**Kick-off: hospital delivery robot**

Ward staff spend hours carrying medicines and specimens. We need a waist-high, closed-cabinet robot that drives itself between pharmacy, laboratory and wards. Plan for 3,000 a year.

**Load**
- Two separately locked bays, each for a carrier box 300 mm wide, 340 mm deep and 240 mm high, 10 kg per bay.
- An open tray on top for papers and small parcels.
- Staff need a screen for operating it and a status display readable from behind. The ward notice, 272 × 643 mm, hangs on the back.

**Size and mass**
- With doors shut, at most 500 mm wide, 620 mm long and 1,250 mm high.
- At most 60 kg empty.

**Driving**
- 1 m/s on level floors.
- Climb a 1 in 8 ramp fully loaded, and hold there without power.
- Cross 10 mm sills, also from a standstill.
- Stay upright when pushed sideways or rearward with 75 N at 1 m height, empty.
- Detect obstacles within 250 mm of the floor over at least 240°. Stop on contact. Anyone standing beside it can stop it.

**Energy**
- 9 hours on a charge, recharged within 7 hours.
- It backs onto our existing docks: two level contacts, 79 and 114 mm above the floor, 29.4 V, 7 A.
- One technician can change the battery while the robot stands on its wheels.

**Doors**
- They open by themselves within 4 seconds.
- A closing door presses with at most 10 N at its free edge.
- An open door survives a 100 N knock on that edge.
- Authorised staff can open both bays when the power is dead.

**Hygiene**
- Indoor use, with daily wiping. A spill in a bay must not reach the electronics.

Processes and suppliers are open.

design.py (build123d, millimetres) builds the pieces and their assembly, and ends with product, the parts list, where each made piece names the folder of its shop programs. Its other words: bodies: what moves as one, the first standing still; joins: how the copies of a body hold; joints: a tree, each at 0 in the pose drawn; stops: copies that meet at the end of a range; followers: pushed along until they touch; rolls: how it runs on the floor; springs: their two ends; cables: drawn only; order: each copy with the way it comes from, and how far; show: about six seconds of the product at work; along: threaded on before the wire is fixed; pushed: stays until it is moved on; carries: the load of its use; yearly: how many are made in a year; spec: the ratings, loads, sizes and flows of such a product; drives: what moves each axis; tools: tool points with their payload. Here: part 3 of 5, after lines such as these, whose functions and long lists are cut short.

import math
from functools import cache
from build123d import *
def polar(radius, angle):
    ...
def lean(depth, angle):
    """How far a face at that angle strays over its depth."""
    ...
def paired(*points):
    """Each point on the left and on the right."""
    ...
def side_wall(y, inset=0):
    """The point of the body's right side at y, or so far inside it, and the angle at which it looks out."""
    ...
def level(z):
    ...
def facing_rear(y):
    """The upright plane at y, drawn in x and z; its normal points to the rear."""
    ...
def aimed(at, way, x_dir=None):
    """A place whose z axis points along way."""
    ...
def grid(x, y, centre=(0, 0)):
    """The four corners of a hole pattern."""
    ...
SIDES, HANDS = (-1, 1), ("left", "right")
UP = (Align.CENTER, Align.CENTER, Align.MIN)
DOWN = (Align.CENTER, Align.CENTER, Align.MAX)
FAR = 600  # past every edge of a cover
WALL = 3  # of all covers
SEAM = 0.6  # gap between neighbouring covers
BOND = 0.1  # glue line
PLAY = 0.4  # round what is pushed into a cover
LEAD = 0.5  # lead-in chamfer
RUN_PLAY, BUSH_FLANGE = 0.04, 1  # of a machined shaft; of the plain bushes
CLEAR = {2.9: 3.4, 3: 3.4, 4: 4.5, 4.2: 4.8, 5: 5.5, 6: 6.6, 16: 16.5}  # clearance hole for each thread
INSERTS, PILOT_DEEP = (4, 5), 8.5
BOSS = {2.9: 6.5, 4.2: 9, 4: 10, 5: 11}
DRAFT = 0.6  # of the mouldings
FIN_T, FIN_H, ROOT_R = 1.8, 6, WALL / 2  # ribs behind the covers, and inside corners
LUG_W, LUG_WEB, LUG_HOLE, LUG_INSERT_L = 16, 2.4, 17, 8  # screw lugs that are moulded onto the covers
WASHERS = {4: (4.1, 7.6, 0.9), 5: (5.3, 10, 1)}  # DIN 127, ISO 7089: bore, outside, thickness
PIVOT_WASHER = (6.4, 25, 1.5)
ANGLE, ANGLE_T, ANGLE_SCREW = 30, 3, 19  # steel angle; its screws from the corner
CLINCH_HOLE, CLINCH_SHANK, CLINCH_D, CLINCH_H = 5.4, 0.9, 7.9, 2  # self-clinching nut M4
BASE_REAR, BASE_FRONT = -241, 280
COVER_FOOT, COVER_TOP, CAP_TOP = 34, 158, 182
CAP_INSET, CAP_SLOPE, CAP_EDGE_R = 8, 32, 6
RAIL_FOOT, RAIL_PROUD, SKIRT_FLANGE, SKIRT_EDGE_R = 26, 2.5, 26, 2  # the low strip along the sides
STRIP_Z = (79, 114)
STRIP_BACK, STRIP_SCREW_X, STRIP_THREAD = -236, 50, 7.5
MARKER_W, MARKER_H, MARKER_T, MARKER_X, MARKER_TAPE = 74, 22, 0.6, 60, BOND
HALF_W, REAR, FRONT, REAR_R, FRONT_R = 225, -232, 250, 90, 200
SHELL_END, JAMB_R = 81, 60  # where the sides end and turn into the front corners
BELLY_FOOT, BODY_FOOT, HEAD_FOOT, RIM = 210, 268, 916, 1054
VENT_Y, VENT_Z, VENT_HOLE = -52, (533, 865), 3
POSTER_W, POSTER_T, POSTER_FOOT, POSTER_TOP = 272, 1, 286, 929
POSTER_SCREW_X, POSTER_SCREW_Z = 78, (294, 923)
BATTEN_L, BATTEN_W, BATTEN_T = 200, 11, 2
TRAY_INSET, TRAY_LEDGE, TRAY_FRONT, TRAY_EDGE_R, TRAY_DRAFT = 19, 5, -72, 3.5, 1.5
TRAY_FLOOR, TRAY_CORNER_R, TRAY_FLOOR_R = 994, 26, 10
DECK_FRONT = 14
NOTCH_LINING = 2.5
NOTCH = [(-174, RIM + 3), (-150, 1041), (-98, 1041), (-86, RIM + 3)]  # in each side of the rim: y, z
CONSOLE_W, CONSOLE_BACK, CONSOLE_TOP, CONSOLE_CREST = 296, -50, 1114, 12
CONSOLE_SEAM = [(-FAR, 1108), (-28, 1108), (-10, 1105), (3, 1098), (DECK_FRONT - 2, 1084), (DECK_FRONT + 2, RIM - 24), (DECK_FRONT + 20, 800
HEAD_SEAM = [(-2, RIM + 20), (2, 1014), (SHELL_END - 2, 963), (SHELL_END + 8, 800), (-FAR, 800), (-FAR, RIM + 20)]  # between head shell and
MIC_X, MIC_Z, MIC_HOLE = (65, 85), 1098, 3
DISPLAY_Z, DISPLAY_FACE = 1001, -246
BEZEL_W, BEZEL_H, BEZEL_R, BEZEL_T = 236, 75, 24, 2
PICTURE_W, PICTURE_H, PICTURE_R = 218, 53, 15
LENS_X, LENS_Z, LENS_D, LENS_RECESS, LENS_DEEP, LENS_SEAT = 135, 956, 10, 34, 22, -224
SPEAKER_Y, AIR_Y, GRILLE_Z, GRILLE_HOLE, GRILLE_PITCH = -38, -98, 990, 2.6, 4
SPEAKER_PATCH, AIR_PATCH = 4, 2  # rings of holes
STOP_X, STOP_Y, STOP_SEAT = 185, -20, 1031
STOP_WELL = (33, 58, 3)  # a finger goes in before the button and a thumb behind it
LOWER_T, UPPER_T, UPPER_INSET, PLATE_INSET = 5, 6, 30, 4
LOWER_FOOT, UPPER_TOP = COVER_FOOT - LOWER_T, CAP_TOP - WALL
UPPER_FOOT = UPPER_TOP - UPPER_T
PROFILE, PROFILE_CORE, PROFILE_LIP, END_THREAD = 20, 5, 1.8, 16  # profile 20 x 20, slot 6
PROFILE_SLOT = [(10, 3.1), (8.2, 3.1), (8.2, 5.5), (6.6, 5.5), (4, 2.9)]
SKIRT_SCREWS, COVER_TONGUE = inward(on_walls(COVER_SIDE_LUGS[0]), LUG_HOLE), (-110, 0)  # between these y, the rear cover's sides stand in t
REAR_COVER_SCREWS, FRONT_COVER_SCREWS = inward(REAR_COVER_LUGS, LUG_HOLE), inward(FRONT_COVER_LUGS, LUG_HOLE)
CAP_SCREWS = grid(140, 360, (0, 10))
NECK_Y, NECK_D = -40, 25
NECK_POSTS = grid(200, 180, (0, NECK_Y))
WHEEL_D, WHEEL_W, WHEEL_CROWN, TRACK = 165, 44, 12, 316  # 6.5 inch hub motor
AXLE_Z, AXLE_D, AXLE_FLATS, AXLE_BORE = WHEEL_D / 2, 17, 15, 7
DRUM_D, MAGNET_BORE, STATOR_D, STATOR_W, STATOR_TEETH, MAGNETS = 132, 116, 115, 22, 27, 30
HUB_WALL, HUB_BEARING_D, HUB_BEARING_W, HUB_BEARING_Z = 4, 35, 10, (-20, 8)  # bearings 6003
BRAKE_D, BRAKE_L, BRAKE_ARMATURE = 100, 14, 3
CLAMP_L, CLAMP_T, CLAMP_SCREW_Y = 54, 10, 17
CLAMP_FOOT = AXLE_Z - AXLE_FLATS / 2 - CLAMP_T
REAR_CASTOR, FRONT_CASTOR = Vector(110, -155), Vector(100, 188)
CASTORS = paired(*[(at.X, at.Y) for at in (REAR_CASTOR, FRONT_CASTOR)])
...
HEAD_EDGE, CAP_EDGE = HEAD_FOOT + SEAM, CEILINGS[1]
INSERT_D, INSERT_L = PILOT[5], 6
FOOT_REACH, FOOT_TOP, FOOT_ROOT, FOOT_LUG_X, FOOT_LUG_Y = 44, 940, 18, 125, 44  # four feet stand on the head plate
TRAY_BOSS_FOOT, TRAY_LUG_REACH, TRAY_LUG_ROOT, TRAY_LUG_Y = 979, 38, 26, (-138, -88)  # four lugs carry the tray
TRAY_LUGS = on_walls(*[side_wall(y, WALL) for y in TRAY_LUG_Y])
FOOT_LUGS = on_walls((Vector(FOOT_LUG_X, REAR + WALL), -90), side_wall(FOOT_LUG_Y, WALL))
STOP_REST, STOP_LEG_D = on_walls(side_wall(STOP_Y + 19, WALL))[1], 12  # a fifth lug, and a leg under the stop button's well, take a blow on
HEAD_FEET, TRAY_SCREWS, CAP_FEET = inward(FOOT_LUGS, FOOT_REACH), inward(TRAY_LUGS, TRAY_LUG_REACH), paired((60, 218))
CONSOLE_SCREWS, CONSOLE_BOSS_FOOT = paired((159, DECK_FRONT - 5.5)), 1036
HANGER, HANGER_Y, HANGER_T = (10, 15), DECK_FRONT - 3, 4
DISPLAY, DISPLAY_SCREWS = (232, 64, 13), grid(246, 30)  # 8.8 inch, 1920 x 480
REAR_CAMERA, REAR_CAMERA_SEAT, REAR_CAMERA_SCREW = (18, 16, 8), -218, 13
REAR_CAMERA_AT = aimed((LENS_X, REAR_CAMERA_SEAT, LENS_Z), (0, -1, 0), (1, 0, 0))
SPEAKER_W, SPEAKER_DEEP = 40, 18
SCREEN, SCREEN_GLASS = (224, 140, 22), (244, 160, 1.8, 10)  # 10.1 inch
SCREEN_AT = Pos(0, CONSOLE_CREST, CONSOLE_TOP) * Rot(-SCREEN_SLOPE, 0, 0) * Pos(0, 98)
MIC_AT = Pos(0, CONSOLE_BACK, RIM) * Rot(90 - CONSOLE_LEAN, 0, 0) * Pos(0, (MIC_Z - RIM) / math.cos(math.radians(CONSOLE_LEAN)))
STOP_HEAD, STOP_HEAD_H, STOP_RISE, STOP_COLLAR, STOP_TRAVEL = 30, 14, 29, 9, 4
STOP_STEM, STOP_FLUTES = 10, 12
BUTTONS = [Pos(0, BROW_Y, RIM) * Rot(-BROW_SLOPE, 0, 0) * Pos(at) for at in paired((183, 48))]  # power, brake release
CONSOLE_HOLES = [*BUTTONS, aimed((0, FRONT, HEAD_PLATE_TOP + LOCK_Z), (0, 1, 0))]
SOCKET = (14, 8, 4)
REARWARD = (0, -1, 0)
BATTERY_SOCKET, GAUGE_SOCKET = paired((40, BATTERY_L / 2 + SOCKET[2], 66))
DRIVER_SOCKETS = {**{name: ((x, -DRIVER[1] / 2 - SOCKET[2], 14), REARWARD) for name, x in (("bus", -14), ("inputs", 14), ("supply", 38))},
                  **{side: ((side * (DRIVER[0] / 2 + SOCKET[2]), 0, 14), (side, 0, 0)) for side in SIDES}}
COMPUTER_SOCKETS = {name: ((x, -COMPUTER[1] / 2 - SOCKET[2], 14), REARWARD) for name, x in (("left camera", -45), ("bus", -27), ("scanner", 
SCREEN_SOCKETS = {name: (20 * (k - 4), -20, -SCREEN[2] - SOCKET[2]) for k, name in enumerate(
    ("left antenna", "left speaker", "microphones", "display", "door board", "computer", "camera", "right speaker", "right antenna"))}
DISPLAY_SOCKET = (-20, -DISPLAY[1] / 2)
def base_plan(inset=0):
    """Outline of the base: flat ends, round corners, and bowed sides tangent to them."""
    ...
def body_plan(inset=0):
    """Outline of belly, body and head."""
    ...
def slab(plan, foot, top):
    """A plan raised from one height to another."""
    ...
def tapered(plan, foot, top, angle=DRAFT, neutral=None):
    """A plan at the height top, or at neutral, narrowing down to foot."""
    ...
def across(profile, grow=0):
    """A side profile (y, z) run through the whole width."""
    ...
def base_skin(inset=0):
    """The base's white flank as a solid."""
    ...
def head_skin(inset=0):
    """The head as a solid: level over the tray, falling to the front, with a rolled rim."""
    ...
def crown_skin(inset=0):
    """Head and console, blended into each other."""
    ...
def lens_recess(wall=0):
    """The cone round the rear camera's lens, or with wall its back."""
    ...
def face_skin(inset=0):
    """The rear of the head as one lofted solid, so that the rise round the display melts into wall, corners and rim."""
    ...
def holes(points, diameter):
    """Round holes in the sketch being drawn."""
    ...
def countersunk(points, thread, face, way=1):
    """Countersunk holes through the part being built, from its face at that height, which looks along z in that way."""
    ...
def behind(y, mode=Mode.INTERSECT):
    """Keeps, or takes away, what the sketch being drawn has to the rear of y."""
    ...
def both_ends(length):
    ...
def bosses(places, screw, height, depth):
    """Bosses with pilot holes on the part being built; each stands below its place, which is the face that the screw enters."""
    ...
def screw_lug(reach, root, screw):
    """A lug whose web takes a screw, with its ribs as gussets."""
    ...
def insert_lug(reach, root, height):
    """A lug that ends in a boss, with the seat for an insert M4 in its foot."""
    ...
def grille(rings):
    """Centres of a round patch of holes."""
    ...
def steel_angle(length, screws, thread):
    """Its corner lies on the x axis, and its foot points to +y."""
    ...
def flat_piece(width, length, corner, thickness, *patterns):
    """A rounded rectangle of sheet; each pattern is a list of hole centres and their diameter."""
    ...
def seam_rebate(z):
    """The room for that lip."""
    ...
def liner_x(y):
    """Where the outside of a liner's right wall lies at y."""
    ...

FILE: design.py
def make_door_shaft():
    """z = 0 is the shoulder that stands on the bush; the journal at its head holds the clutch ring."""
    with BuildPart() as shaft:
        Cylinder((SHAFT_PIN - RUN_PLAY) / 2, SHAFT_PIN_L, align=DOWN)
        with BuildSketch():
            RegularPolygon(SHAFT_AF / 2, 6, major_radius=False, rotation=30)
        extrude(amount=SHAFT_L)
        Cylinder((JOURNAL_D - JOURNAL_PLAY) / 2, SHAFT_L + JOURNAL_L, align=UP)
        rims = shaft.edges().filter_by(GeomType.CIRCLE).sort_by(Axis.Z)
        chamfer([rims[0], rims[-1]], LEAD)
        with Locations((0, 0, SHAFT_L + JOURNAL_L)):
            Hole(SHAFT_BORE / 2, SHAFT_BORE_DEEP)
            CounterSinkHole(CLUTCH_D / 2, CLUTCH_D / 2 + LEAD, CLUTCH_DEEP, 90)
        with Locations(*[aimed((0, 0, z), (1, 0, 0)) for z in SHAFT_SCREW_Z]):
            Hole(2)
    return shaft.part


def make_door_bearing():
    """The block in which a door shaft's journal turns; it carries the door motor, and is screwed down from inside the bay."""
    with BuildPart() as bearing:
        with BuildSketch():
            with Locations((GEARBOX_END - GEARBOX[0] / 2, 0)):
                RectangleRounded(*GEARBOX[:2], 3)
            SlotCenterPoint((BEARING_EARS[0][0], 0), BEARING_EARS[0], BEARING_EAR)
            holes(BEARING_EARS, 4)
        extrude(amount=BEARING_T)
        countersunk(GEARBOX_HOLES, 3, BEARING_T)
        with Locations((0, 0, BEARING_T)):
            CounterSinkHole(JOURNAL_D / 2, JOURNAL_D / 2 + LEAD, counter_sink_angle=90)
    return bearing.part


def double_d(play=0):
    """Section of a cam lock's barrel, or with play the hole in which it can't turn."""
    with BuildSketch() as section:
        Circle((PANEL_THREAD + play) / 2)
        Rectangle(2 * PANEL_THREAD, LOCK_FLATS + play, mode=Mode.INTERSECT)
    return section.sketch


def make_lock_bracket():
    with BuildPart() as bracket:
        add(steel_angle(LOCK_BRACKET_L, LOCK_BRACKET_SCREWS, 4))
        extrude(Plane.XZ * Pos(0, LOCK_Z) * double_d(LOCK_PLAY), amount=ANGLE_T, both=True, mode=Mode.SUBTRACT)
    return bracket.part


def make_release_cam():
    with BuildPart() as cam:
        with BuildSketch():
            SlotCenterPoint((BOLT_STROKE / 2, 0), (0, 0), 2 * CAM_R)
            Rectangle(LOCK_SQUARE + 0.2, LOCK_SQUARE + 0.2, mode=Mode.SUBTRACT)
        extrude(amount=RELEASE_T)
    return cam.part


def make_release_bar():
    """It lies on both solenoids, under the nuts on their bolts' tails."""
    return flat_piece(2 * BOLT_AT.X + RELEASE_W, RELEASE_W, 3, RELEASE_T, (paired((BOLT_AT.X, 0)), BOLT_TAIL + SEAM))


def make_door_stop():
    return flat_piece(DOOR_STOP[0], DOOR_STOP[1], 2, DOOR_STOP[2])


# ---------------------------------------------------------------- head

@cache
def tray_zone(grow=0):
    """The part of the head that belongs to the black tray."""
    with BuildPart() as zone:
        with BuildSketch(level(TRAY_BOSS_FOOT)):
            add(body_plan(TRAY_INSET - grow))
        extrude(amount=FAR)
        add(across(CONSOLE_SEAM, grow), mode=Mode.INTERSECT)
        add(across(NOTCH, NOTCH_LINING + grow))
    return zone.part


def well(plan, floor, floor_r, edge_r, angle, wall):
    """A hollow in the deck, with a rounded floor and a rolled edge, or with wall its outside; plan gives its outline, grown by a distance."""
    top, roll = RIM - wall + 1.5 * BOND, edge_r + (ROOT_R - edge_r) * wall / WALL
    with BuildPart() as hollow:
        add(tapered(plan(wall), floor - wall, top, angle))
        mouth = hollow.faces().sort_by(Axis.Z)[-1].outer_wire()
        add(slab(plan(wall + roll + BOND), top, top + 1))
        fillet(hollow.edges().filter_by(lambda edge: mouth.distance_to(edge @ 0.5) < BOND), roll)
        fillet(hollow.edges().group_by(Axis.Z)[0], floor_r + 0.75 * wall)
    return hollow.part


def tray_wells(wall=0):
    """The hollows for parcels and for the stop button, or with wall their outsides."""
    def parcels(grow):
        with BuildSketch() as plan:
            add(body_plan(TRAY_INSET + TRAY_LEDGE - grow))
            behind(TRAY_FRONT + grow)
            fillet(plan.vertices().group_by(Axis.Y)[-1], TRAY_CORNER_R + grow)
        return plan.sketch

    def button(grow):
        (width, length, corner), grow = STOP_WELL, grow - wall / 4
        with BuildSketch() as plan, Locations((STOP_X, STOP_Y)):
            RectangleRounded(width + 2 * grow, length + 2 * grow, corner + grow)
        return plan.sketch

    return [well(parcels, TRAY_FLOOR, TRAY_FLOOR_R, TRAY_EDGE_R, TRAY_DRAFT, wall), well(button, STOP_SEAT, ROOT_R, ROOT_R, DRAFT, wall)]


def tray_moulding():
    with BuildPart() as posts:  # for the console cap
        bosses(hanging(CONSOLE_SCREWS, CONSOLE_BOSS_FOOT), 4.2, RIM + WALL - CONSOLE_BOSS_FOOT, RIM - 2 - CONSOLE_BOSS_FOOT)
        add(crown_skin(WALL / 2), mode=Mode.INTERSECT)
    lining, (parcels, button) = across(NOTCH, NOTCH_LINING), tray_wells(WALL)
    with BuildPart() as roots:  # under the notches' linings
        add([lining, parcels])
        split(bisect_by=level(RIM - 2 * WALL), keep=Keep.BOTTOM)
        on_both = roots.edges().filter_by(lambda edge: max(solid.shell().distance_to(edge @ 0.5) for solid in (lining, parcels)) < BOND)
        fillet(on_both, ROOT_R)
    with BuildPart() as hollow:
        add(crown_skin(WALL))
        add([lining, parcels, button, roots.part], mode=Mode.SUBTRACT)
    with BuildPart() as tray:
        add(crown_skin())
        add(tray_zone(), mode=Mode.INTERSECT)
        add(hollow.part, mode=Mode.SUBTRACT)
        add([*tray_wells(), across(NOTCH)], mode=Mode.SUBTRACT)
        with Locations((STOP_X, STOP_Y, STOP_SEAT)):
            Hole(CLEAR[16] / 2)
        add(posts.part)
        bosses(hanging(TRAY_SCREWS, TRAY_BOSS_FOOT), 4.2, TRAY_FLOOR - TRAY_BOSS_FOOT - 1, TRAY_FLOOR - TRAY_BOSS_FOOT - 2.5)
        height, bore = STOP_SEAT - WALL - TRAY_BOSS_FOOT, STOP_LEG_D / 2 - FIN_T
        with Locations(STOP_REST * Pos(TRAY_LUG_REACH, 0, TRAY_BOSS_FOOT)):
            Cone(STOP_LEG_D / 2 - lean(height, DRAFT), STOP_LEG_D / 2, height + 1, align=UP)
            Cone(bore, bore - lean(height, DRAFT), height, align=UP, mode=Mode.SUBTRACT)
    return tray.part


def make_tray():
    with BuildPart() as tray:
        add(tray_moulding())
        with Locations(MIC_AT), Locations(*paired(*[(x, 0) for x in MIC_X])):
            Cylinder(MIC_HOLE / 2, 3 * WALL, mode=Mode.SUBTRACT)
    return tray.part


def make_head_shell():
    foot, tray_lug = insert_lug(FOOT_REACH, FOOT_ROOT, FOOT_TOP - HEAD_PLATE_TOP), screw_lug(TRAY_LUG_REACH, TRAY_LUG_ROOT, 4.2)
    with BuildPart() as fittings:
        add([place * Pos(0, 0, FOOT_TOP) * foot for place in FOOT_LUGS])
        add([place * Pos(0, 0, TRAY_BOSS_FOOT) * tray_lug for place in (*TRAY_LUGS, STOP_REST)])
        bosses([REAR_CAMERA_AT * Pos(at) * Rot(180, 0, 0) for at in paired((REAR_CAMERA_SCREW, 0))], 2.9, REAR_CAMERA_SEAT - DISPLAY_FACE, PILOT_DEEP + 2)
        bosses([aimed((x, REAR + WALL, DISPLAY_Z + z), FORWARD) for x, z in DISPLAY_SCREWS], 2.9, DISPLAY[2] + 2, DISPLAY[2])
        add(face_skin(WALL / 2), mode=Mode.INTERSECT)
    with BuildPart() as shell:
        add(face_skin())
        add(across(HEAD_SEAM), mode=Mode.INTERSECT)
        split(bisect_by=level(HEAD_EDGE))
        split(bisect_by=facing_rear(SHELL_END))
        add(face_skin(WALL) - lens_recess(WALL), mode=Mode.SUBTRACT)
        add([tray_zone(SEAM), seam_rebate(HEAD_FOOT)], mode=Mode.SUBTRACT)
        with BuildSketch(facing_rear(DISPLAY_FACE + 2 * BEZEL_T)), Locations((0, DISPLAY_Z)):  # the display's seat
            RectangleRounded(BEZEL_W + WALL, BEZEL_H + WALL, BEZEL_R)
        extrude(amount=BEZEL_T)
        add(fittings.part)
        bosses([aimed(at, (0, 1, 0)) for at in paired((POSTER_SCREW_X, REAR + INSERT_L, POSTER_SCREW_Z[1]))], 5, INSERT_L - 1, INSERT_L)
        add(lens_recess(), mode=Mode.SUBTRACT)
        with Locations(REAR_CAMERA_AT):
            Cylinder(LENS_D / 2 + PLAY, LENS_RECESS, align=UP, mode=Mode.SUBTRACT)
        for width, height, corner, depth in ((BEZEL_W + SEAM, BEZEL_H + SEAM, BEZEL_R, BEZEL_T), (PICTURE_W + 2, PICTURE_H + 2, PICTURE_R, 2 * WALL)):
            with BuildSketch(facing_rear(DISPLAY_FACE)):
                with Locations((0, DISPLAY_Z)):
                    RectangleRounded(width, height, corner)
            extrude(amount=depth, both=True, mode=Mode.SUBTRACT)
        with BuildSketch(Plane.YZ):
            for y, rings in ((SPEAKER_Y, SPEAKER_PATCH), (AIR_Y, AIR_PATCH)):
                with Locations((y, GRILLE_Z)), Locations(*grille(rings)):
                    Circle(GRILLE_HOLE / 2)
        extrude(amount=FAR, both=True, mode=Mode.SUBTRACT)
    return shell.part


def over_hangers():
    """The room above the shelves of the console cap's hangers."""
    edge = DECK_FRONT + SEAM
    return across([(-FAR, CONSOLE_BOSS_FOOT), (DECK_FRONT, CONSOLE_BOSS_FOOT), (edge, RIM - 2 * WALL), (edge, CONSOLE_TOP), (-FAR, CONSOLE_TOP)])


def console_moulding():
    with BuildPart() as hangers:  # they reach under the tray's deck
        for x, _ in CONSOLE_SCREWS:
            with BuildSketch(mode=Mode.PRIVATE) as plan, Locations((x, HANGER_Y)):
                Rectangle(*HANGER)
            add(tapered(plan.sketch, CONSOLE_BOSS_FOOT - HANGER_T, RIM + 2 * WALL))
        add(crown_skin(WALL / 2), mode=Mode.INTERSECT)
        add(over_hangers(), mode=Mode.SUBTRACT)
        with Locations(*[(x, y, CONSOLE_BOSS_FOOT) for x, y in CONSOLE_SCREWS]):
            Hole(CLEAR[4.2] / 2)
    with BuildPart() as feet:
        height = RIM - HEAD_PLATE_TOP
        spread = lean(height, DRAFT)
        with Locations(*[(x, y, HEAD_PLATE_TOP) for x, y in CAP_FEET]):
            Cone(BOSS[5] / 2, BOSS[5] / 2 + spread, height, align=UP)
            Cylinder(INSERT_D / 2, INSERT_L, align=UP, mode=Mode.SUBTRACT)
            Cone(INSERT_D / 2 - BOND, INSERT_D / 2 - BOND - spread, height, align=UP, mode=Mode.SUBTRACT)
        add(head_skin(WALL / 2), mode=Mode.INTERSECT)
    with BuildPart() as cap:
        add(crown_skin())
        add([crown_skin(WALL), across(HEAD_SEAM, SEAM), tray_zone(SEAM)], mode=Mode.SUBTRACT)
        split(bisect_by=level(CAP_EDGE))
        add([hangers.part, feet.part])
        with Locations(SCREEN_AT):
            Box(SCREEN[0] + SEAM, SCREEN[1] + SEAM, 3 * WALL, mode=Mode.SUBTRACT)
    return cap.part


def make_console_cap():
    with BuildPart() as cap:
        add(console_moulding())
        with Locations(*CONSOLE_HOLES):  # for the two buttons and the key
            Cylinder(CLEAR[16] / 2, 3 * WALL, mode=Mode.SUBTRACT)
    return cap.part


def make_bezel():
    with BuildPart() as bezel:
        with BuildSketch():
            RectangleRounded(BEZEL_W, BEZEL_H, BEZEL_R)
            RectangleRounded(PICTURE_W, PICTURE_H, PICTURE_R, mode=Mode.SUBTRACT)
        extrude(amount=BEZEL_T)
    return bezel.part


# ---------------------------------------------------------------- standard parts

SCREW_HEADS = {("ISO4762", 6): (10, 6, 5), ("ISO7380", 3): (5.7, 1.65, 2), ("ISO7380", 4): (7.6, 2.2, 2.5), ("ISO7380", 5): (9.5, 2.75, 3), ("ISO7380", 6): (10.5, 3.3, 4),
               ("ISO10642", 3): (6.72, 1.86, 2), ("ISO10642", 4): (8.96, 2.48, 2.5), ("ISO10642", 6): (13.44, 3.72, 4), ("ISO4017", 4): (8.1, 2.8, 7),
               ("TAPPING", 2.9): (5.5, 2.4, 2), ("TAPPING", 4.2): (8, 3.5, 3)}  # diameter, height, key


def screw_sizes(name):
    """Standard, diameter and length of a screw such as "ISO7380 M4x8"."""
    standard, size = name.split()
    return standard, *(float(number) for number in size.lstrip("M").split("x"))


@cache
def make_screw(name):
    standard, diameter, length = screw_sizes(name)
    head, height, key = SCREW_HEADS[standard, diameter]
    with BuildPart() as screw:
        Cylinder(diameter / 2, length, align=DOWN)
        if standard == "ISO10642":
            Cone(diameter / 2, head / 2, height, align=DOWN)
        elif standard != "ISO4017":
            Cylinder(head / 2, height, align=UP)
            fillet(screw.edges().sort_by(Axis.Z)[-1], LEAD if standard == "ISO4762" else 0.8 * height)
        with BuildSketch(screw.faces().sort_by(Axis.Z)[-1]):  # the tapping screws' recess is drawn as a hexagon too
            RegularPolygon(key / 2, 6, major_radius=False)
        if standard == "ISO4017":
            extrude(amount=height)
        else:
            extrude(amount=-0.4 * diameter, mode=Mode.SUBTRACT)
    return screw.part


def ring(bore, outside, height, align=UP):
    with BuildPart() as piece:
        Cylinder(outside / 2, height, align=align)
        Hole(bore / 2)
    return piece.part


def make_nut(thread, flats, height):
    with BuildPart() as nut:
        with BuildSketch():
            RegularPolygon(flats / 2, 6, major_radius=False)
            holes([(0, 0)], thread)
        extrude(amount=height)
    return nut.part


def make_lock_nut(thread, flats, height):
    """ISO 10511."""
    with BuildPart() as nut:
        add([make_nut(thread, flats, 0.8 * thread), ring(thread, flats - 0.6, height)])
    return nut.part


def make_spring_washer():
    """As it is when pressed flat."""
    with BuildPart() as washer:
        add(ring(*WASHERS[4]))
        Box(WASHERS[4][1], 0.3, 4, align=(Align.MIN, Align.CENTER, Align.CENTER), rotation=(30, 0, 0), mode=Mode.SUBTRACT)
    return washer.part


def make_plunger_clip():
    with BuildPart() as clip:  # its three lobes are left out
        add(ring(CLIP_GROOVE, CLIP_D, CLIP_T))
        Box(CLIP_D, 0.85 * CLIP_GROOVE, CLIP_T, align=(Align.MIN, Align.CENTER, Align.MIN), mode=Mode.SUBTRACT)
    return clip.part


def make_anvil_pin():
    with BuildPart() as pin:
        Cylinder(ANVIL_D / 2, 2 * BAR_T, align=UP)
        chamfer(pin.edges().filter_by(GeomType.CIRCLE), 2 * LEAD)
    return pin.part


def make_clutch_ring():
    """A waved spring strip, drawn a little into the shaft and the bore that it presses on."""
    bore = MOTOR_SHAFT - RUN_PLAY - CLUTCH_GRIP
    with BuildPart() as clutch:
        with BuildSketch():
            Circle(bore / 2 + CLUTCH_STRIP)
            with PolarLocations(bore / 2, CLUTCH_WAVES):
                Circle(0.7)
            Circle((CLUTCH_D + CLUTCH_GRIP) / 2, mode=Mode.INTERSECT)
            holes([(0, 0)], bore)
        extrude(amount=CLUTCH_L)
    return clutch.part


def make_clinch_nut():
    with BuildPart() as nut:
        Cylinder(CLINCH_D / 2, CLINCH_H, align=UP)
        Cylinder(CLINCH_HOLE / 2, CLINCH_SHANK, align=DOWN)
        Hole(2)
    return nut.part


def make_slot_nut():
    """For profile 20, slot 6; z = 0 bears under the lips, and a sprung ball on the slot's floor keeps it at its height."""
    length, width, thickness, neck, rib, ball = 16, 10, 3.1, 5.8, 1.3, 3
    with BuildPart() as nut:
        Box(length, width, thickness, align=DOWN)
        chamfer(nut.edges().group_by(Axis.Z)[0].filter_by(Axis.X), 1.3)
        Box(length, neck, rib, align=UP)
        with Locations((length / 2 - ball, 0, PROFILE_SLOT[-1][0] - PROFILE_SLOT[1][0] + ball / 2)):
            Sphere(ball / 2)
        Hole(2.5)
    return nut.part


def make_bush(bore, seat, length, flange):
    with BuildPart() as bush:
        Cylinder(seat / 2, length - BUSH_FLANGE, align=DOWN)
        chamfer(bush.edges().sort_by(Axis.Z)[0], LEAD)
        Cylinder(flange / 2, BUSH_FLANGE, align=UP)
        Hole((bore + RUN_PLAY) / 2)
    return bush.part


def make_buffer():
    with BuildPart() as buffer:
        Cylinder(BUFFER_D / 2, BUFFER_H, align=UP)
        with both_ends(BUFFER_H):
            Cylinder(3, BUFFER_THREAD, align=DOWN, mode=Mode.SUBTRACT)
    return buffer.part


def block(width, length, height, corner=1):
    with BuildPart() as piece:
        Box(width, length, height, align=UP)
        fillet(piece.edges().filter_by(Axis.Z), corner)
    return piece.part


def make_plug(kind):
    width, length, height = PLUGS[kind]  # a board's header and the keyed plug in it are drawn as one
    with BuildPart() as plug:
        Box(width, length, 0.7 * height, align=UP)
        Box(width - 1.2, length - 1.2, height, align=UP)
        chamfer(plug.edges().filter_by(Axis.Z).group_by(Axis.X)[0], 0.8)
    return plug.part


def make_ring_terminal():
    with BuildPart() as terminal:
        with BuildSketch():
            SlotCenterPoint((-TERMINAL_L / 4, 0), (0, 0), 8)
            holes([(0, 0)], 4.3)
        extrude(amount=TERMINAL_T)
        with Locations(aimed((-TERMINAL_L, 0, TERMINAL_BARREL / 2 + BOND), (1, 0, 0))):
            Cylinder(TERMINAL_BARREL / 2, TERMINAL_L / 2, align=UP)
    return terminal.part


def make_magnet():
    with BuildPart() as magnet:
        Cylinder(MAGNET_D / 2, MAGNET_H, align=UP)
    return magnet.part

# ---------------------------------------------------------------- bought units

def make_hub_stator():
    """Hollow axle with two flats, web and wound teeth; z runs outward from the wheel's middle."""
    inner_end, shoulder = (CARRIER_X + side * BAR_T / 2 - TRACK / 2 for side in SIDES)
    with BuildPart() as stator:
        with BuildSketch():
            Circle(STATOR_D / 2)
            holes([(0, 0)], 0.62 * STATOR_D)
            with PolarLocations(STATOR_D / 2, STATOR_TEETH):
                Rectangle(30, 3, mode=Mode.SUBTRACT)
        extrude(amount=STATOR_W / 2, both=True)
        Cylinder(0.32 * STATOR_D, HUB_WALL)
        with Locations((0, 0, inner_end)):
            Cylinder(AXLE_D / 2, HUB_BEARING_Z[1] + HUB_BEARING_W - 1 - inner_end, align=UP)
            Cylinder(AXLE_BORE / 2, -inner_end, align=UP, mode=Mode.SUBTRACT)
            with Locations(*paired((AXLE_FLATS / 2 + 1, 0))):
                Box(2, AXLE_D, shoulder - inner_end, align=UP, mode=Mode.SUBTRACT)
    return stator.part


def make_hub_rotor():
    """The drum with its ring of magnets and the outer bearing's seat."""
    half = WHEEL_W / 2 - 1
    with BuildPart() as rotor:
        with Locations((0, 0, half)):
            Cylinder(DRUM_D / 2, 2 * half - HUB_WALL, align=DOWN)
        with Locations((0, 0, half - HUB_WALL)):
            Cylinder(DRUM_D / 2 - 5, WHEEL_W, align=DOWN, mode=Mode.SUBTRACT)
        with PolarLocations(MAGNET_BORE / 2, MAGNETS):
            Box(3.5, 10, STATOR_W, align=(Align.MIN, Align.CENTER, Align.CENTER))
        with Locations((0, 0, HUB_BEARING_Z[1])):
            Cylinder(HUB_BEARING_D / 2 + HUB_WALL, HUB_BEARING_W, align=UP)
            Cylinder(HUB_BEARING_D / 2, HUB_BEARING_W, align=UP, mode=Mode.SUBTRACT)
            Cylinder(HUB_BEARING_D / 2 - 2, HUB_BEARING_W + 1, align=UP, mode=Mode.SUBTRACT)
    return rotor.part


def make_hub_cover():
    with BuildPart() as cover:
        with Locations((0, 0, 1 - WHEEL_W / 2)):
            Cylinder(DRUM_D / 2, HUB_WALL, align=UP)
            Cylinder(HUB_BEARING_D / 2 + HUB_WALL, HUB_BEARING_W + 1, align=UP)
        with Locations((0, 0, HUB_BEARING_Z[0])):
            Cylinder(HUB_BEARING_D / 2, HUB_BEARING_W, align=UP, mode=Mode.SUBTRACT)
        Hole(HUB_BEARING_D / 2 - 2)
    return cover.part


def make_hub_bearing():
    with BuildPart() as bearing:  # a sealed 6003; both rings and the balls are drawn as one that turns on the axle
        add(ring(AXLE_D + RUN_PLAY, HUB_BEARING_D, HUB_BEARING_W))
        seal = ring(AXLE_D + 6, HUB_BEARING_D - 5, LEAD, DOWN)
        with both_ends(HUB_BEARING_W):
            add(seal, mode=Mode.SUBTRACT)
    return bearing.part


def make_hub_encoder():
    """The ring board with the Hall sensors and the magnetic encoder."""
    with BuildPart() as board:
        add(ring(AXLE_D + 4, 0.55 * STATOR_D, BOARD_T, DOWN))
        with PolarLocations(0.22 * STATOR_D, 4):
            Box(6, 6, 2 * BOARD_T, align=DOWN)
    return board.part


def make_hub_brake():
    """The coil housing is fast on the axle; without current, its springs press the armature and its lining on the hub's cover."""
    with BuildPart() as brake:
        with Locations((0, 0, 1 - WHEEL_W / 2 - 0.2)):  # drawn released
            Cylinder(BRAKE_D / 2 - 2, BRAKE_ARMATURE, align=DOWN)
            with Locations((0, 0, -BRAKE_ARMATURE)):
                Cylinder(BRAKE_D / 2, BRAKE_L - BRAKE_ARMATURE, align=DOWN)
        Hole(AXLE_D / 2)
    return brake.part


def make_tyre():
    with BuildPart() as tyre:
        Cylinder(WHEEL_D / 2, WHEEL_W)
        fillet(tyre.edges().filter_by(GeomType.CIRCLE), WHEEL_CROWN)
        Hole(DRUM_D / 2)
    return tyre.part


def make_shock_absorber():
    """z = 0 is its nose. Oil slows the rod on its way in, and the unit's own spring pushes it out."""
    with BuildPart() as body:
        Cylinder(DAMPER_D / 2, DAMPER_L, align=DOWN)
        chamfer(body.edges().filter_by(GeomType.CIRCLE), LEAD)
        Hole(DAMPER_ROD / 2 + 0.05, 2.5 * DAMPER_STROKE)
    return body.part


def make_shock_absorber_rod():
    with BuildPart() as rod:
        with Locations((0, 0, DAMPER_STROKE / 2)):
            Cylinder(DAMPER_ROD / 2, 2.5 * DAMPER_STROKE, align=DOWN)
            Cylinder(DAMPER_CAP / 2, DAMPER_CAP_L, align=UP)
        fillet(rod.edges().sort_by(Axis.Z)[-1], 1)
    return rod.part


CASTOR_AXLE = aimed((0, -CASTOR_TRAIL, CASTOR_D / 2 - CASTOR_H), (1, 0, 0))


def make_castor_mount():
    with BuildPart() as mount:
        Cylinder(CASTOR_STEM / 2, CASTOR_STEM_L, align=UP)
        with BuildSketch():
            RegularPolygon(CASTOR_FLATS / 2, 6, major_radius=False, rotation=30)
        extrude(amount=-CASTOR_COLLAR)
        with Locations((0, 0, -CASTOR_COLLAR)):
            Cylinder(CASTOR_RACE_D / 2, CASTOR_RACE, align=DOWN)  # ball race
        Cylinder(CASTOR_PIN / 2, CASTOR_H / 2, align=DOWN)
    return mount.part


def make_castor_fork():
    with BuildPart() as fork:
        with Locations((0, 0, -CASTOR_COLLAR - CASTOR_RACE - 0.05)):
            Cylinder(CASTOR_RACE_D / 2, CASTOR_RACE, align=DOWN)
            with Locations((0, -CASTOR_TRAIL / 2)):
                Box(CASTOR_BLADE, CASTOR_TRAIL + CASTOR_BLADE, 0.6 * CASTOR_D, align=DOWN)
        with Locations(CASTOR_AXLE):
            Cylinder(0.3 * CASTOR_D, CASTOR_BLADE)
            Cylinder(CASTOR_PIN / 2 + 0.05, CASTOR_W, mode=Mode.SUBTRACT)
        Cylinder(CASTOR_PIN / 2 + 0.05, CASTOR_H / 2 + 0.2, align=DOWN, mode=Mode.SUBTRACT)
    return fork.part


def make_castor_wheels():
    width = (CASTOR_W - CASTOR_BLADE) / 2 - 0.2
    with BuildPart() as wheels:
        with Locations(CASTOR_AXLE):
            with Locations(*[(0, 0, side * (CASTOR_W - width) / 2) for side in SIDES]):
                Cylinder(CASTOR_D / 2, width)
            fillet(wheels.edges().filter_by(GeomType.CIRCLE), 3)
            with Locations(*[(0, 0, side * CASTOR_W / 2) for side in SIDES]):
                Cylinder(0.36 * CASTOR_D, 3, mode=Mode.SUBTRACT)
            Cylinder(CASTOR_PIN / 2, CASTOR_W)
    return wheels.part


def make_battery():
    with BuildPart() as battery:
        add(block(BATTERY_W, BATTERY_L, BATTERY_H, 6))
        fillet(battery.edges().group_by(Axis.Z)[-1], 3)
        with Locations(*[aimed(at, (0, 1, 0), (1, 0, 0)) for at in (BATTERY_SOCKET, GAUGE_SOCKET)]):
            Box(*SOCKET, align=DOWN)
    return battery.part


def boxed_unit(size, pattern, screw, sockets):
    """A finned case on a flange, with sockets on its sides."""
    width, length, height = size
    with BuildPart() as unit:
        add(flat_piece(2 * (pattern[-1][0] + EAR_EDGE), length, 3, EAR_T, (pattern, CLEAR[screw])))
        add(block(width, length, height, 3))
        with Locations((0, 0, height)), GridLocations(8, 0, int(width / 8) - 2, 1):
            Box(4, length, 3, align=DOWN, mode=Mode.SUBTRACT)
        with Locations(*[aimed(at, way, (-way[1], way[0], 0)) for at, way in sockets.values()]):
            Box(*SOCKET, align=DOWN)
    return unit.part


def make_servo_driver():
    return boxed_unit(DRIVER, DRIVER_HOLES, 3, DRIVER_SOCKETS)


def make_computer():
    return boxed_unit(COMPUTER, COMPUTER_HOLES, 4, COMPUTER_SOCKETS)


def make_scanner():
    with BuildPart() as scanner:
        Cylinder(SCANNER_D / 2 - 4, SCANNER_H, align=UP)
        fillet(scanner.edges().sort_by(Axis.Z)[-1], 3)
        Cylinder(SCANNER_D / 2, 0.4 * SCANNER_H, align=UP)
        with Locations(*SCANNER_SCREWS):
            Cylinder(1.5, 6, align=UP, mode=Mode.SUBTRACT)
        Box(*SOCKET, align=DOWN)
    return scanner.part


def eared_unit(size, ear, pattern, corner=1):
    """A module whose face lies on z = 0, with a fixing plate at the depth ear."""
    reach = max(x for x, _ in pattern) + EAR_EDGE - 1
    with BuildPart() as unit:
        add(Pos(0, 0, -size[2]) * block(*size, corner))
        add(Pos(0, 0, -ear - EAR_T) * flat_piece(2 * reach, size[1], 2, EAR_T, (pattern, CLEAR[2.9])))
    return unit.part


def make_grommet():
    """z = 0 is the top of the plate that it sits in."""
    with BuildPart() as grommet:
        with Locations((0, 0, GROMMET_LIP / 2), (0, 0, -HEAD_PLATE_T - GROMMET_LIP / 2)):
            Cylinder(GROMMET_D / 2, GROMMET_LIP)
        fillet(grommet.edges(), 0.4 * GROMMET_LIP)
        Cylinder(LEAD_HOLE / 2, HEAD_PLATE_T, align=DOWN)
        Hole(GROMMET_BORE / 2)
        fillet(grommet.edges().filter_by(GeomType.CIRCLE).filter_by(lambda rim: math.isclose(rim.radius, GROMMET_BORE / 2)), 0.2 * GROMMET_LIP)
    return grommet.part


def make_depth_camera():
    with BuildPart() as camera:
        add(eared_unit(DEPTH_CAMERA, DEPTH_EAR, paired((DEPTH_SCREW_X, 0))))
        with GridLocations(DEPTH_CAMERA[0] / 3, 0, 3, 1):
            Cylinder(4, 1, mode=Mode.SUBTRACT)
        with Locations((0, 0, -DEPTH_CAMERA[2])):
            Box(*SOCKET, align=DOWN)
    return camera.part


def make_touch_screen():
    with BuildPart() as screen:
        Box(*SCREEN, align=DOWN)
        add(block(*SCREEN_GLASS))
        with Locations(*SCREEN_SOCKETS.values()):
            Box(*SOCKET, align=UP)
    return screen.part


def make_bar_display():
    with BuildPart() as display:
        add(eared_unit(DISPLAY, DISPLAY[2], DISPLAY_SCREWS, 8))
        add(block(PICTURE_W - SEAM, PICTURE_H - SEAM, 2 * BEZEL_T, PICTURE_R))
        with Locations((0, 0, -DISPLAY[2] - EAR_T)), Locations(DISPLAY_SOCKET):
            Box(SOCKET[0], SOCKET[1], 5, align=(Align.CENTER, Align.MIN, Align.MAX))
    return display.part


def make_rear_camera():
    with BuildPart() as camera:
        add(eared_unit(REAR_CAMERA, 0, paired((REAR_CAMERA_SCREW, 0))))
        Cylinder(LENS_D / 2, REAR_CAMERA_SEAT - LENS_SEAT + 2, align=UP)
        fillet(camera.edges().sort_by(Axis.Z)[-1], 2)
    return camera.part


def make_panel_unit(face_d, face_h):
    """A breaker, socket, button or sensor with an M16 x 1 bushing; z = 0 bears on the panel."""
    with BuildPart() as unit:
        Cylinder(face_d / 2, face_h, align=UP)
        Cylinder(PANEL_FLANGE / 2, 2, align=UP)
        Cylinder(PANEL_THREAD / 2, PANEL_THREAD_L, align=DOWN)
        Cylinder(PANEL_THREAD / 2 - 1, PANEL_DEEP, align=DOWN)
    return unit.part


def make_stop_body():
    with BuildPart() as body:
        add(make_panel_unit(PANEL_FLANGE, STOP_COLLAR))
        with Locations((0, 0, STOP_COLLAR)):
            Cylinder(STOP_STEM / 2 + 0.05, 2 * STOP_COLLAR, align=DOWN, mode=Mode.SUBTRACT)
    return body.part


def make_stop_head():
    with BuildPart() as head:
        with Locations((0, 0, STOP_RISE)):
            Cylinder(STOP_HEAD / 2, STOP_HEAD_H, align=DOWN)
        fillet(head.edges().sort_by(Axis.Z)[-1], 5)
        with PolarLocations(STOP_HEAD / 2 + 2, STOP_FLUTES, 180 / STOP_FLUTES):
            Cylinder(3, STOP_RISE, align=UP, mode=Mode.SUBTRACT)
        Cylinder(STOP_STEM / 2, STOP_RISE - 1, align=UP)
    return head.part


def make_contact_strip():
    """The pressure-sensitive foam bumper round the base's front; it leads the doors by 60."""
    with BuildPart() as strip:
        add(slab(Pos(0, BUMPER_T - BUMPER_SIDE) * base_plan(-BUMPER_SIDE), BUMPER_FOOT, BUMPER_FOOT + BUMPER_H))
        fillet(strip.edges().filter_by(Plane.XY), 5)
        add(base_skin(-BOND), mode=Mode.SUBTRACT)
        split(bisect_by=facing_rear(BUMPER_START), keep=Keep.BOTTOM)
    return strip.part


def make_door_motor():
    """Worm gearbox, motor and encoder; the output shaft points to +z."""
    length, width, height = GEARBOX
    with BuildPart() as motor:
        add(Pos(GEARBOX_END - length / 2, 0, -height) * block(length, width, height, 3))
        Cylinder(GEARBOX_BOSS / 2, 0.8, align=UP)
        with Locations(aimed((MOTOR_TAIL, 0, -height / 2), (1, 0, 0))):
            Cylinder(MOTOR_D / 2 - 1, ENCODER_L, align=UP)
            with Locations((0, 0, ENCODER_L)):
                Cylinder(MOTOR_D / 2, MOTOR_L, align=UP)
        Hole(MOTOR_SHAFT / 2 + 0.05)
        with Locations(*GEARBOX_HOLES):
            Cylinder(1.5, GEARBOX_THREAD, align=DOWN, mode=Mode.SUBTRACT)
    return motor.part


def make_door_motor_shaft():
    with BuildPart() as shaft:
        with Locations((0, 0, MOTOR_OUT)):
            Cylinder((MOTOR_SHAFT - RUN_PLAY) / 2, MOTOR_OUT + GEARBOX[2], align=DOWN)
        chamfer(shaft.edges().filter_by(GeomType.CIRCLE), 0.4)
    return shaft.part


def make_solenoid():
    """A tubular solenoid that stands on its face; its own spring pushes the bolt out."""
    with BuildPart() as solenoid:
        Cylinder(SOLENOID_D / 2, SOLENOID_H, align=UP)
        fillet(solenoid.edges().sort_by(Axis.Z)[-1], 1)
        Cylinder(BOLT_D / 2 + 0.05, BOLT_L - BOLT_OUT + BOLT_STROKE, align=UP, mode=Mode.SUBTRACT)
        Hole(CLEAR[BOLT_TAIL] / 2)
        with Locations(*SOLENOID_HOLES):
            Cylinder(1.5, SOLENOID_THREAD, align=UP, mode=Mode.SUBTRACT)
    return solenoid.part


def make_door_bolt():
    with BuildPart() as bolt:
        with Locations((0, 0, -BOLT_OUT)):
            Cylinder(BOLT_D / 2, BOLT_L, align=UP)
        chamfer(bolt.edges().sort_by(Axis.Z)[0], 2 * LEAD)
        Cylinder(BOLT_TAIL / 2, SOLENOID_H + BOLT_TAIL_L, align=UP)
    return bolt.part


def make_lock_barrel():
    """z = 0 bears on the bracket."""
    with BuildPart() as barrel:
        extrude(double_d(), amount=BOND - LOCK_L)
        Cylinder(PANEL_FLANGE / 2, LOCK_FACE, align=UP)
        with Locations((0, 0, LOCK_FACE)):
            CounterBoreHole(LOCK_PLUG / 2 + 0.05, LOCK_PLUG / 2 + 1.1, LOCK_FACE + 0.05)
    return barrel.part


def make_lock_plug():
    with BuildPart() as plug:
        Cylinder(LOCK_PLUG / 2 + 1, LOCK_FACE, align=UP)
        Cylinder(LOCK_PLUG / 2, LOCK_L, align=DOWN)
        Box(2, 7, LOCK_L, mode=Mode.SUBTRACT)  # keyway
        with Locations((0, 0, LOCK_END)):
            Box(LOCK_SQUARE, LOCK_SQUARE, RELEASE_T, align=UP)
            Cylinder(2, CAM_THREAD, align=UP, mode=Mode.SUBTRACT)
    return plug.part


def make_door_switch():
    """A Hall switch in an M8 barrel; z = 0 is its face."""
    with BuildPart() as switch:
        Cylinder(SWITCH_D / 2, SWITCH_L, align=UP)
        with BuildSketch(level(CEILING_T)):
            RegularPolygon(5, 6, major_radius=False)
        extrude(amount=4)
    return switch.part


def make_fan():
    with BuildPart() as fan:
        add(flat_piece(FAN_S, FAN_S, 4, FAN_T, ([(0, 0)], FAN_BORE), (grid(FAN_P, FAN_P), FAN_HOLE)))
        Cylinder(FAN_HUB / 2, FAN_T - 1, align=UP)  # the rotor is drawn in one with the frame
        with PolarLocations(FAN_BORE / 4 + 0.5, 3):
            Box(FAN_BORE / 2, 2.5, 2.2, align=UP)
        with Locations((0, 0, FAN_T / 2 + 1)), PolarLocations((FAN_HUB + FAN_BORE) / 4 - 1.5, FAN_BLADES):
            Box((FAN_BORE - FAN_HUB) / 2, 12, 1, rotation=(45, 0, 0))
    return fan.part


def make_bay_lamp():
    with BuildPart() as lamp:
        add(block(*BAY_LAMP, 4))
        fillet(lamp.edges().group_by(Axis.Z)[-1], 3)
        add(flat_piece(2 * (BAY_LAMP_SCREW + EAR_EDGE), BAY_LAMP[1], 4, EAR_T, (paired((BAY_LAMP_SCREW, 0)), CLEAR[3])))
    return lamp.part


def make_speaker():
    """Its front lies on z = 0."""
    with BuildPart() as speaker:
        add(Pos(0, 0, -EAR_T) * flat_piece(SPEAKER_W, SPEAKER_W, 3, EAR_T))
        Cone(13, SPEAKER_W / 2 - 1.5, SPEAKER_DEEP / 2, align=DOWN)
        with Locations((0, 0, -SPEAKER_DEEP)):
            Cylinder(15, SPEAKER_DEEP / 2, align=UP)  # magnet
        Cone(6, SPEAKER_W / 2 - 3, 5, align=DOWN, mode=Mode.SUBTRACT)
    return speaker.part


# ---------------------------------------------------------------- where each copy stands

ABOVE, BELOW, FORWARD = (0, 0, 1), (0, 0, -1), (0, 1, 0)
HERE = [Location()]


def standing(points, z, dy=0):
    return [Pos(x, y + dy, z) for x, y in points]


def hanging(points, z, dy=0):
    return [aimed((x, y + dy, z), BELOW, (1, 0, 0)) for x, y in points]


def under_ceilings(points, drop=0, dy=0):
    return [place for ceiling in CEILINGS for place in hanging(points, ceiling - drop, dy)]


def on_ceilings(points, rise=0):
    return [place for top in CEILING_TOPS for place in standing(points, top + rise)]


def lengthwise(x):
    """Places on both sides for a plate that is drawn in the robot's y and z."""
    return [Plane.YZ.offset(side * x).location for side in SIDES]


def on(places, points, z, flip=False):
    """The points of a pattern on each place, at its height z; flipped, they look the other way."""
    return [place * Pos(x, y, z) * Rot(180 * flip, 0, 0) for place in places for x, y in points]


def rearward(*points):
    return [aimed(at, REARWARD, (1, 0, 0)) for at in points]


def on_head_wall(y, z):
    """Places on the inside of both side walls of the head, looking out."""
    at, angle = side_wall(y, WALL + lean(z - HEAD_FOOT, DRAFT))
    out, ahead = Vector(1, 0, 0).rotate(Axis.Y, -DRAFT).rotate(Axis.Z, angle), polar(1, 90 + angle)
    return [aimed((side * at.X, y, z), (side * out.X, out.Y, out.Z), (side * ahead.X, ahead.Y, 0)) for side in SIDES]


def door_layer(foot, height):
    """Places for a piece of each door; the left doors take the right doors' pieces upside down."""
    return [Pos(side * HINGE.X, HINGE.Y, floor + foot + height * (side < 0)) * Rot(0, 180 * (side < 0), 0) for floor in FLOORS for side in SIDES]


CENTRE = [(0, 0)]
HUBS = [aimed((side * TRACK / 2, 0, AXLE_Z), (side, 0, 0), ABOVE) for side in SIDES]
PIVOTS = [aimed((side * (POST_X + BAR_T / 2), PIVOT_Y, PIVOT_Z), (side, 0, 0), ABOVE) for side in SIDES]
PLUNGERS = standing(paired((CARRIER_X, PLUNGER_Y)), COVER_FOOT + PLUNGER_HEAD_H)
DAMPERS = rearward(*paired((CARRIER_X, ANVIL_Y + (ANVIL_D + DAMPER_STROKE) / 2 + DAMPER_CAP_L, ANVIL_Z)))
BRACKETS = [aimed((math.copysign(LINER_X + DECK_PLAY, x), y, floor - FLOOR_T - CHANNEL_H / 2), (-x, 0, 0), ABOVE) for floor in FLOORS for x, y in UPRIGHTS]
LINER_SEATS = [aimed((math.copysign(LINER_X + DECK_PLAY, x), y, floor + BAY_H / 2), (-x, 0, 0), ABOVE) for floor in FLOORS for x, y in UPRIGHTS]
LINER_SCREWS = [seat * Pos(0, 0, LINER_X + DECK_PLAY + WALL - liner_x(seat.position.Y - CLEAR[5] / 2)) for seat in LINER_SEATS]
SHAFTS = [Pos(side * HINGE.X, HINGE.Y, floor + BUSH_FLANGE) * Rot(0, 0, 180 * (side < 0)) for floor in FLOORS for side in SIDES]
MOTORS = [Pos(0, 0, top + BEARING_T) * motor for top in CEILING_TOPS for motor in DOOR_MOTORS]
LOCKS = [aimed((0, LOCK_Y, top + LOCK_Z), FORWARD, (1, 0, 0)) for top in CEILING_TOPS]
FANS = [aimed((liner_x(VENT_Y), VENT_Y, floor + LINER_VENT), polar(1, -LINER_DRAFT), polar(1, 90 - LINER_DRAFT)) for floor in FLOORS]
CAP_FLANK = Pos(0, BASE_REAR + CAP_INSET, COVER_TOP + SEAM) * Rot(90 - CAP_SLOPE, 0, 0)
DISPLAY_AT = rearward((0, REAR + WALL - DISPLAY[2], DISPLAY_Z))
STOP_AT = [Pos(STOP_X, STOP_Y, STOP_SEAT)]
SONAR_AT = [aimed(at, FORWARD) for at in SONARS]
DEPTH_PILOTS = on(DEPTH_CAMERAS, paired((DEPTH_SCREW_X, 0)), -DEPTH_EAR, True)
CONTACT_AT = [aimed((0, STRIP_BACK, STRIP_MID), FORWARD, (1, 0, 0))]
TERMINALS_AT = [place * Rot(0, 0, 180) for place in on(CONTACT_AT, TERMINALS, 0)]
PANEL_UNITS = {  # name: places, thickness of the panel under its nut
    "Charging socket": (SERVICE_UNITS[:1], WALL), "Breaker": (SERVICE_UNITS[1:], WALL), "Ultrasonic sensor": (SONAR_AT, SONAR_PANEL), "Stop button body": (STOP_AT, WALL),
    "Cliff sensor": (hanging([CLIFF_SENSOR], LOWER_FOOT), LOWER_T), "Lock barrel": (LOCKS, ANGLE_T), "Power button": (BUTTONS[:1], WALL), "Release button": (BUTTONS[1:], WALL)}
BOARD_SOCKETS = [("Power board-1", POWER_BOARD_AT, POWER_SOCKETS), ("Door board-1", DOOR_BOARD_AT, DOOR_SOCKETS)]
PLUG_PLACES = [(kind, board, Pos(at + Vector(x, y, BOARD_T)) * Rot(0, 0, turn)) for board, at, sockets in BOARD_SOCKETS for kind, x, y, turn in sockets.values()]
PLUG_PLACES += [("Two-pin plug", f"Lamp board-{k + 1}", place * Pos(0, LAMP_PLUG_Y) * Rot(180, 0, 0)) for k, place in enumerate(LAMP_BOARDS)]

SCREWS = {  # name: standard size, places; the machine screws have a nylon locking patch, which their sizes leave out
    "Lower plate screw": ("ISO7380 M6x16", hanging(POST_SCREWS, LOWER_FOOT)),
    "Upper plate screw": ("ISO10642 M6x16", standing(POST_SCREWS, UPPER_TOP)),
    "Upper buffer screw": ("ISO10642 M6x10", standing(BUFFERS, UPPER_TOP)),
    "Pivot screw": ("ISO7380 M6x12", on(PIVOTS, CENTRE, PIVOT_L + PIVOT_WASHER[2])),
    "Clamp screw": ("ISO4762 M6x20", hanging([(side * CARRIER_X, end * CLAMP_SCREW_Y) for side in SIDES for end in SIDES], CLAMP_FOOT)),
    "Battery stop screw": ("ISO7380 M5x8", standing(BATTERY_STOP_THREADS, COVER_FOOT + ANGLE_T)),
    "Battery screw": ("ISO7380 M4x10", hanging(BRACKET_SCREWS, LOWER_FOOT, BATTERY_Y)),
    "Power board screw": ("ISO7380 M3x6", on([Pos(POWER_BOARD_AT)], POWER_BOARD_HOLES, BOARD_T)),
    "Driver screw": ("ISO7380 M3x6", standing(DRIVER_HOLES, BRACKET_Z + DRIVER_STANDOFF + EAR_T, DRIVER_Y)),
    "Scanner screw": ("ISO7380 M3x8", hanging(SCANNER_SCREWS, UPPER_FOOT - SCANNER_PLATE_T, SCANNER_Y)),
    "Scanner plate screw": ("ISO7380 M4x8", hanging(SCANNER_PLATE_SCREWS, UPPER_FOOT - SCANNER_PLATE_T, SCANNER_Y)),
    "Neck screw": ("ISO7380 M6x16", hanging(NECK_POSTS, UPPER_FOOT)),
    "Rear cover screw": ("ISO4017 M4x16", hanging(REAR_COVER_SCREWS, RAIL_FOOT)),
    "Skirt screw": ("ISO4017 M4x8", hanging(SKIRT_SCREWS, RAIL_FOOT)),
    "Front cover screw": ("ISO4017 M4x16", hanging(FRONT_COVER_SCREWS, RAIL_FOOT)),  # a spanner turns them from the side, and they are out 7 above the floor
    "Cap screw": ("ISO7380 M4x8", standing(CAP_SCREWS, CAP_TOP)),
    "Strip screw": ("ISO7380 M4x10", on(CONTACT_AT, STRIP_SCREWS, CONTACT_CARRIER_T)),
    "Terminal screw": ("ISO7380 M4x8", on(TERMINALS_AT, CENTRE, TERMINAL_T + WASHERS[4][2])),
    "Contact carrier screw": ("TAPPING 2.9x9.5", on(CONTACT_AT, paired((CARRIER_SCREW_X, 0)), CONTACT_CARRIER_T)),
    "Lamp board screw": ("TAPPING 2.9x9.5", on(LAMP_BOARDS, paired((LAMP_SCREW_X, 0)), 0, True)),
    "Depth camera screw": ("TAPPING 2.9x9.5", on(DEPTH_PILOTS, CENTRE, EAR_T)),
    "Upright screw": ("ISO10642 M6x20", hanging(UPRIGHTS, CABINET_FOOT)),
    "Belly screw": ("ISO7380 M4x8", hanging(DIMPLES, CABINET_FOOT - WALL)),
    "Cabinet screw": ("ISO7380 M6x16", standing(NECK_POSTS, CABINET_TOP)),
    "Computer screw": ("ISO7380 M4x8", standing(COMPUTER_HOLES, CABINET_TOP + EAR_T, COMPUTER_Y)),
    "Bracket screw": ("ISO7380 M5x10", on(BRACKETS, CENTRE, CHANNEL_T + WASHERS[5][2])),

    "Floor screw": ("ISO10642 M4x8", [place for floor in FLOORS for place in standing(DECK_SCREWS, floor)]),
    "Hatch screw": ("ISO10642 M3x8", [place for floor in FLOORS for place in standing(HATCH_SCREWS, floor, NECK_Y)]),
    "Ceiling screw": ("ISO7380 M4x10", hanging(DECK_SCREWS, CEILINGS[0])),
    "Rear liner screw": ("ISO7380 M5x12", [place for place in LINER_SCREWS if place.position.Y < 0]),
    "Liner screw": ("ISO7380 M5x10", [place for place in LINER_SCREWS if place.position.Y > 0]),
    "Fan screw": ("ISO7380 M4x25", on(FANS, grid(FAN_P, FAN_P), -WALL, True)),
    "Bay lamp screw": ("ISO7380 M3x6", under_ceilings(paired((BAY_LAMP_SCREW, BAY_LAMP_Y)), EAR_T)),
    "Door motor screw": ("ISO10642 M3x12", on(MOTORS, GEARBOX_HOLES, BEARING_T)),
    "Door bearing screw": ("ISO10642 M4x12", under_ceilings(BEARING_SCREWS)),
    "Open stop screw": ("ISO7380 M4x16", under_ceilings(OPEN_STOPS, OPEN_STOP[2])),
    "Solenoid screw": ("ISO7380 M3x10", under_ceilings(SOLENOID_SCREWS)),
    "Rib screw": ("ISO7380 M4x25", [shaft * aimed((-RIB_SEAT, 0, z), (-1, 0, 0)) for shaft in SHAFTS for z in SHAFT_SCREW_Z]),
    "Lock bracket screw": ("ISO7380 M4x8", on_ceilings(LOCK_THREADS, ANGLE_T)),
    "Cam screw": ("ISO7380 M4x6", on(LOCKS, CENTRE, -LOCK_L - RELEASE_T, True)),
    "Fascia screw": ("TAPPING 2.9x13", hanging(FASCIA_SCREWS, CEILINGS[0])),
    "Head plate screw": ("ISO7380 M6x16", standing(UPRIGHTS, HEAD_PLATE_TOP)),
    "Door board screw": ("ISO7380 M3x6", on([Pos(DOOR_BOARD_AT)], DOOR_BOARD_HOLES, BOARD_T)),
    "Shell screw": ("ISO7380 M4x12", standing(SHELL_SCREWS, HEAD_PLATE_TOP + LUG_WEB)),
    "Lower poster screw": ("ISO7380 M5x10", rearward(*paired((POSTER_SCREW_X, REAR - POSTER_T - BATTEN_T, POSTER_SCREW_Z[0])))),
    "Upper poster screw": ("ISO7380 M5x10", rearward(*paired((POSTER_SCREW_X, REAR - POSTER_T - BATTEN_T, POSTER_SCREW_Z[1])))),
    "Display screw": ("TAPPING 2.9x9.5", on(DISPLAY_AT, DISPLAY_SCREWS, -DISPLAY[2] - EAR_T, True)),
    "Rear camera screw": ("TAPPING 2.9x9.5", on([REAR_CAMERA_AT], paired((REAR_CAMERA_SCREW, 0)), -EAR_T, True)),
    "Tray screw": ("TAPPING 4.2x13", hanging(TRAY_SCREWS, TRAY_BOSS_FOOT - LUG_WEB)),
    "Console screw": ("TAPPING 4.2x13", hanging(CONSOLE_SCREWS, CONSOLE_BOSS_FOOT - HANGER_T)),
    "Head screw": ("ISO7380 M4x12", hanging(HEAD_FEET, CEILINGS[1])),
    "Console cap screw": ("ISO7380 M5x12", hanging(CAP_FEET, CEILINGS[1])),
}

PLACES = {
    "Lower plate": [Pos(0, 0, LOWER_FOOT)],
    "Upper plate": [Pos(0, 0, UPPER_FOOT)],
    "Pivot post": lengthwise(POST_X),
    "Anvil pin": [aimed((side * (POST_X - BAR_T / 2), ANVIL_Y, ANVIL_Z), (side, 0, 0)) for side in SIDES],
    "Pivot pin": PIVOTS,
    "Pivot bush": [pivot * Pos(0, 0, BUSH_FLANGE) * end for pivot in PIVOTS for end in both_ends(BAR_T)],
    "Pivot washer": on(PIVOTS, CENTRE, PIVOT_L),
    "Buffer": hanging(BUFFERS, UPPER_FOOT),
    "Wheel carrier": lengthwise(CARRIER_X),
    **dict.fromkeys(("Rocker plunger", "Rocker spring"), PLUNGERS),
    "Plunger clip": [place * Rot(0, 0, -90) for place in standing(paired((CARRIER_X, PLUNGER_Y)), NOSE_TOP)],
    **dict.fromkeys(("Shock absorber", "Shock absorber rod"), DAMPERS),
    "Shock absorber nut": rearward(*paired((CARRIER_X, CARRIER_ENDS[1] - CARRIER_PAD, ANVIL_Z))),
    "Axle clamp": standing(paired((CARRIER_X, 0)), CLAMP_FOOT),
    **dict.fromkeys(("Hub stator", "Hub brake", "Hub rotor", "Hub cover", "Tyre"), HUBS),
    "Hub bearing": [hub * Pos(0, 0, z) for hub in HUBS for z in HUB_BEARING_Z],
    "Hub encoder": on(HUBS, CENTRE, -HUB_WALL / 2),
    "Castor beam": lengthwise(FRONT_CASTOR.X),
    **dict.fromkeys(("Castor mount", "Castor fork", "Castor wheels"), standing(CASTORS, CASTOR_H)),
    "Battery stop": BATTERY_STOPS,
    "Battery pad": [stop * Pos(0, 0, ANGLE / 2) * Rot(90, 0, 0) for stop in BATTERY_STOPS],
    "Battery": [Pos(0, BATTERY_Y, COVER_FOOT)],
    "Battery bracket": [Pos(0, BATTERY_Y, BRACKET_Z)],
    "Battery felt": [aimed(at, BELOW, (1, 0, 0)) for at in paired(((BRACKET_DECK[0] - BATTERY_FELT[0]) / 2, FELT_Y, BRACKET_Z))]
                    + [aimed((side * (BATTERY_W / 2 + BRACKET_PLAY), BATTERY_Y, COVER_FOOT + BATTERY_H / 2), (-side, 0, 0), ABOVE) for side in SIDES],
    "Battery nut": standing(BRACKET_SCREWS, COVER_FOOT + BRACKET_T, BATTERY_Y),
    "Board standoff": standing(BRACKET_STANDOFFS[:4], BRACKET_Z, BATTERY_Y) + standing(DOOR_BOARD_HOLES, CEILINGS[1], DOOR_BOARD_AT.Y),
    "Driver standoff": standing(BRACKET_STANDOFFS[4:], BRACKET_Z, BATTERY_Y),
    "Power board": [Pos(POWER_BOARD_AT)],
    "Servo driver": [Pos(0, DRIVER_Y, BRACKET_Z + DRIVER_STANDOFF)],
    **{name: [place for kind, _, place in PLUG_PLACES if kind == name] for name in PLUGS},
    "Scanner plate": [Pos(0, SCANNER_Y, UPPER_FOOT - SCANNER_PLATE_T)],
    "Laser scanner": [Pos(0, SCANNER_Y, UPPER_FOOT)],
    "Neck post": standing(NECK_POSTS, UPPER_TOP),
    "Cable duct": [Pos(0, 0, UPPER_TOP)],
    **dict.fromkeys(("Rear base cover", "Front base cover", "Rear skirt", "Front skirt", "Tail lens", "Base cap", "Contact strip",
                     "Service pocket", "Sensor panel", "Belly", "Body shell", "Head shell", "Console cap", "Tray"), HERE),
    "Lamp board": LAMP_BOARDS,
    "Marker plate": on([CAP_FLANK], paired((MARKER_X, MARKER_H / 2 + 1.5)), MARKER_TAPE),
    "Charging strip": rearward(*[(0, STRIP_BACK, z) for z in STRIP_Z]),
    "Contact carrier": CONTACT_AT,
    "Ring terminal": TERMINALS_AT,
    "Terminal washer": on(TERMINALS_AT, CENTRE, TERMINAL_T),
    "Service cover": [SERVICE_AT],
    "Service magnet": on([SERVICE_AT], SERVICE_MAGNETS, -MAGNET_H),
    "Depth camera": DEPTH_CAMERAS,
    **{name: places for name, (places, _) in PANEL_UNITS.items()},
    "Panel nut": [nut for places, panel in PANEL_UNITS.values() for nut in on(places, CENTRE, -panel, True)],
    "Cabinet plate": [Pos(0, 0, CABINET_FOOT)],
    "Computer": [Pos(0, COMPUTER_Y, CABINET_TOP)],
    "Upright": standing(UPRIGHTS, CABINET_TOP),
    "Deck bracket": [place * Rot(0, -90, 0) for place in BRACKETS],
    "Bracket nut": on(BRACKETS, CENTRE, -PROFILE_LIP),
    "Bracket washer": on(BRACKETS, CENTRE, CHANNEL_T),
    "Liner nut": on(LINER_SEATS, CENTRE, -PROFILE_LIP),
    "Bay floor": [Pos(0, 0, floor - FLOOR_T) for floor in FLOORS],
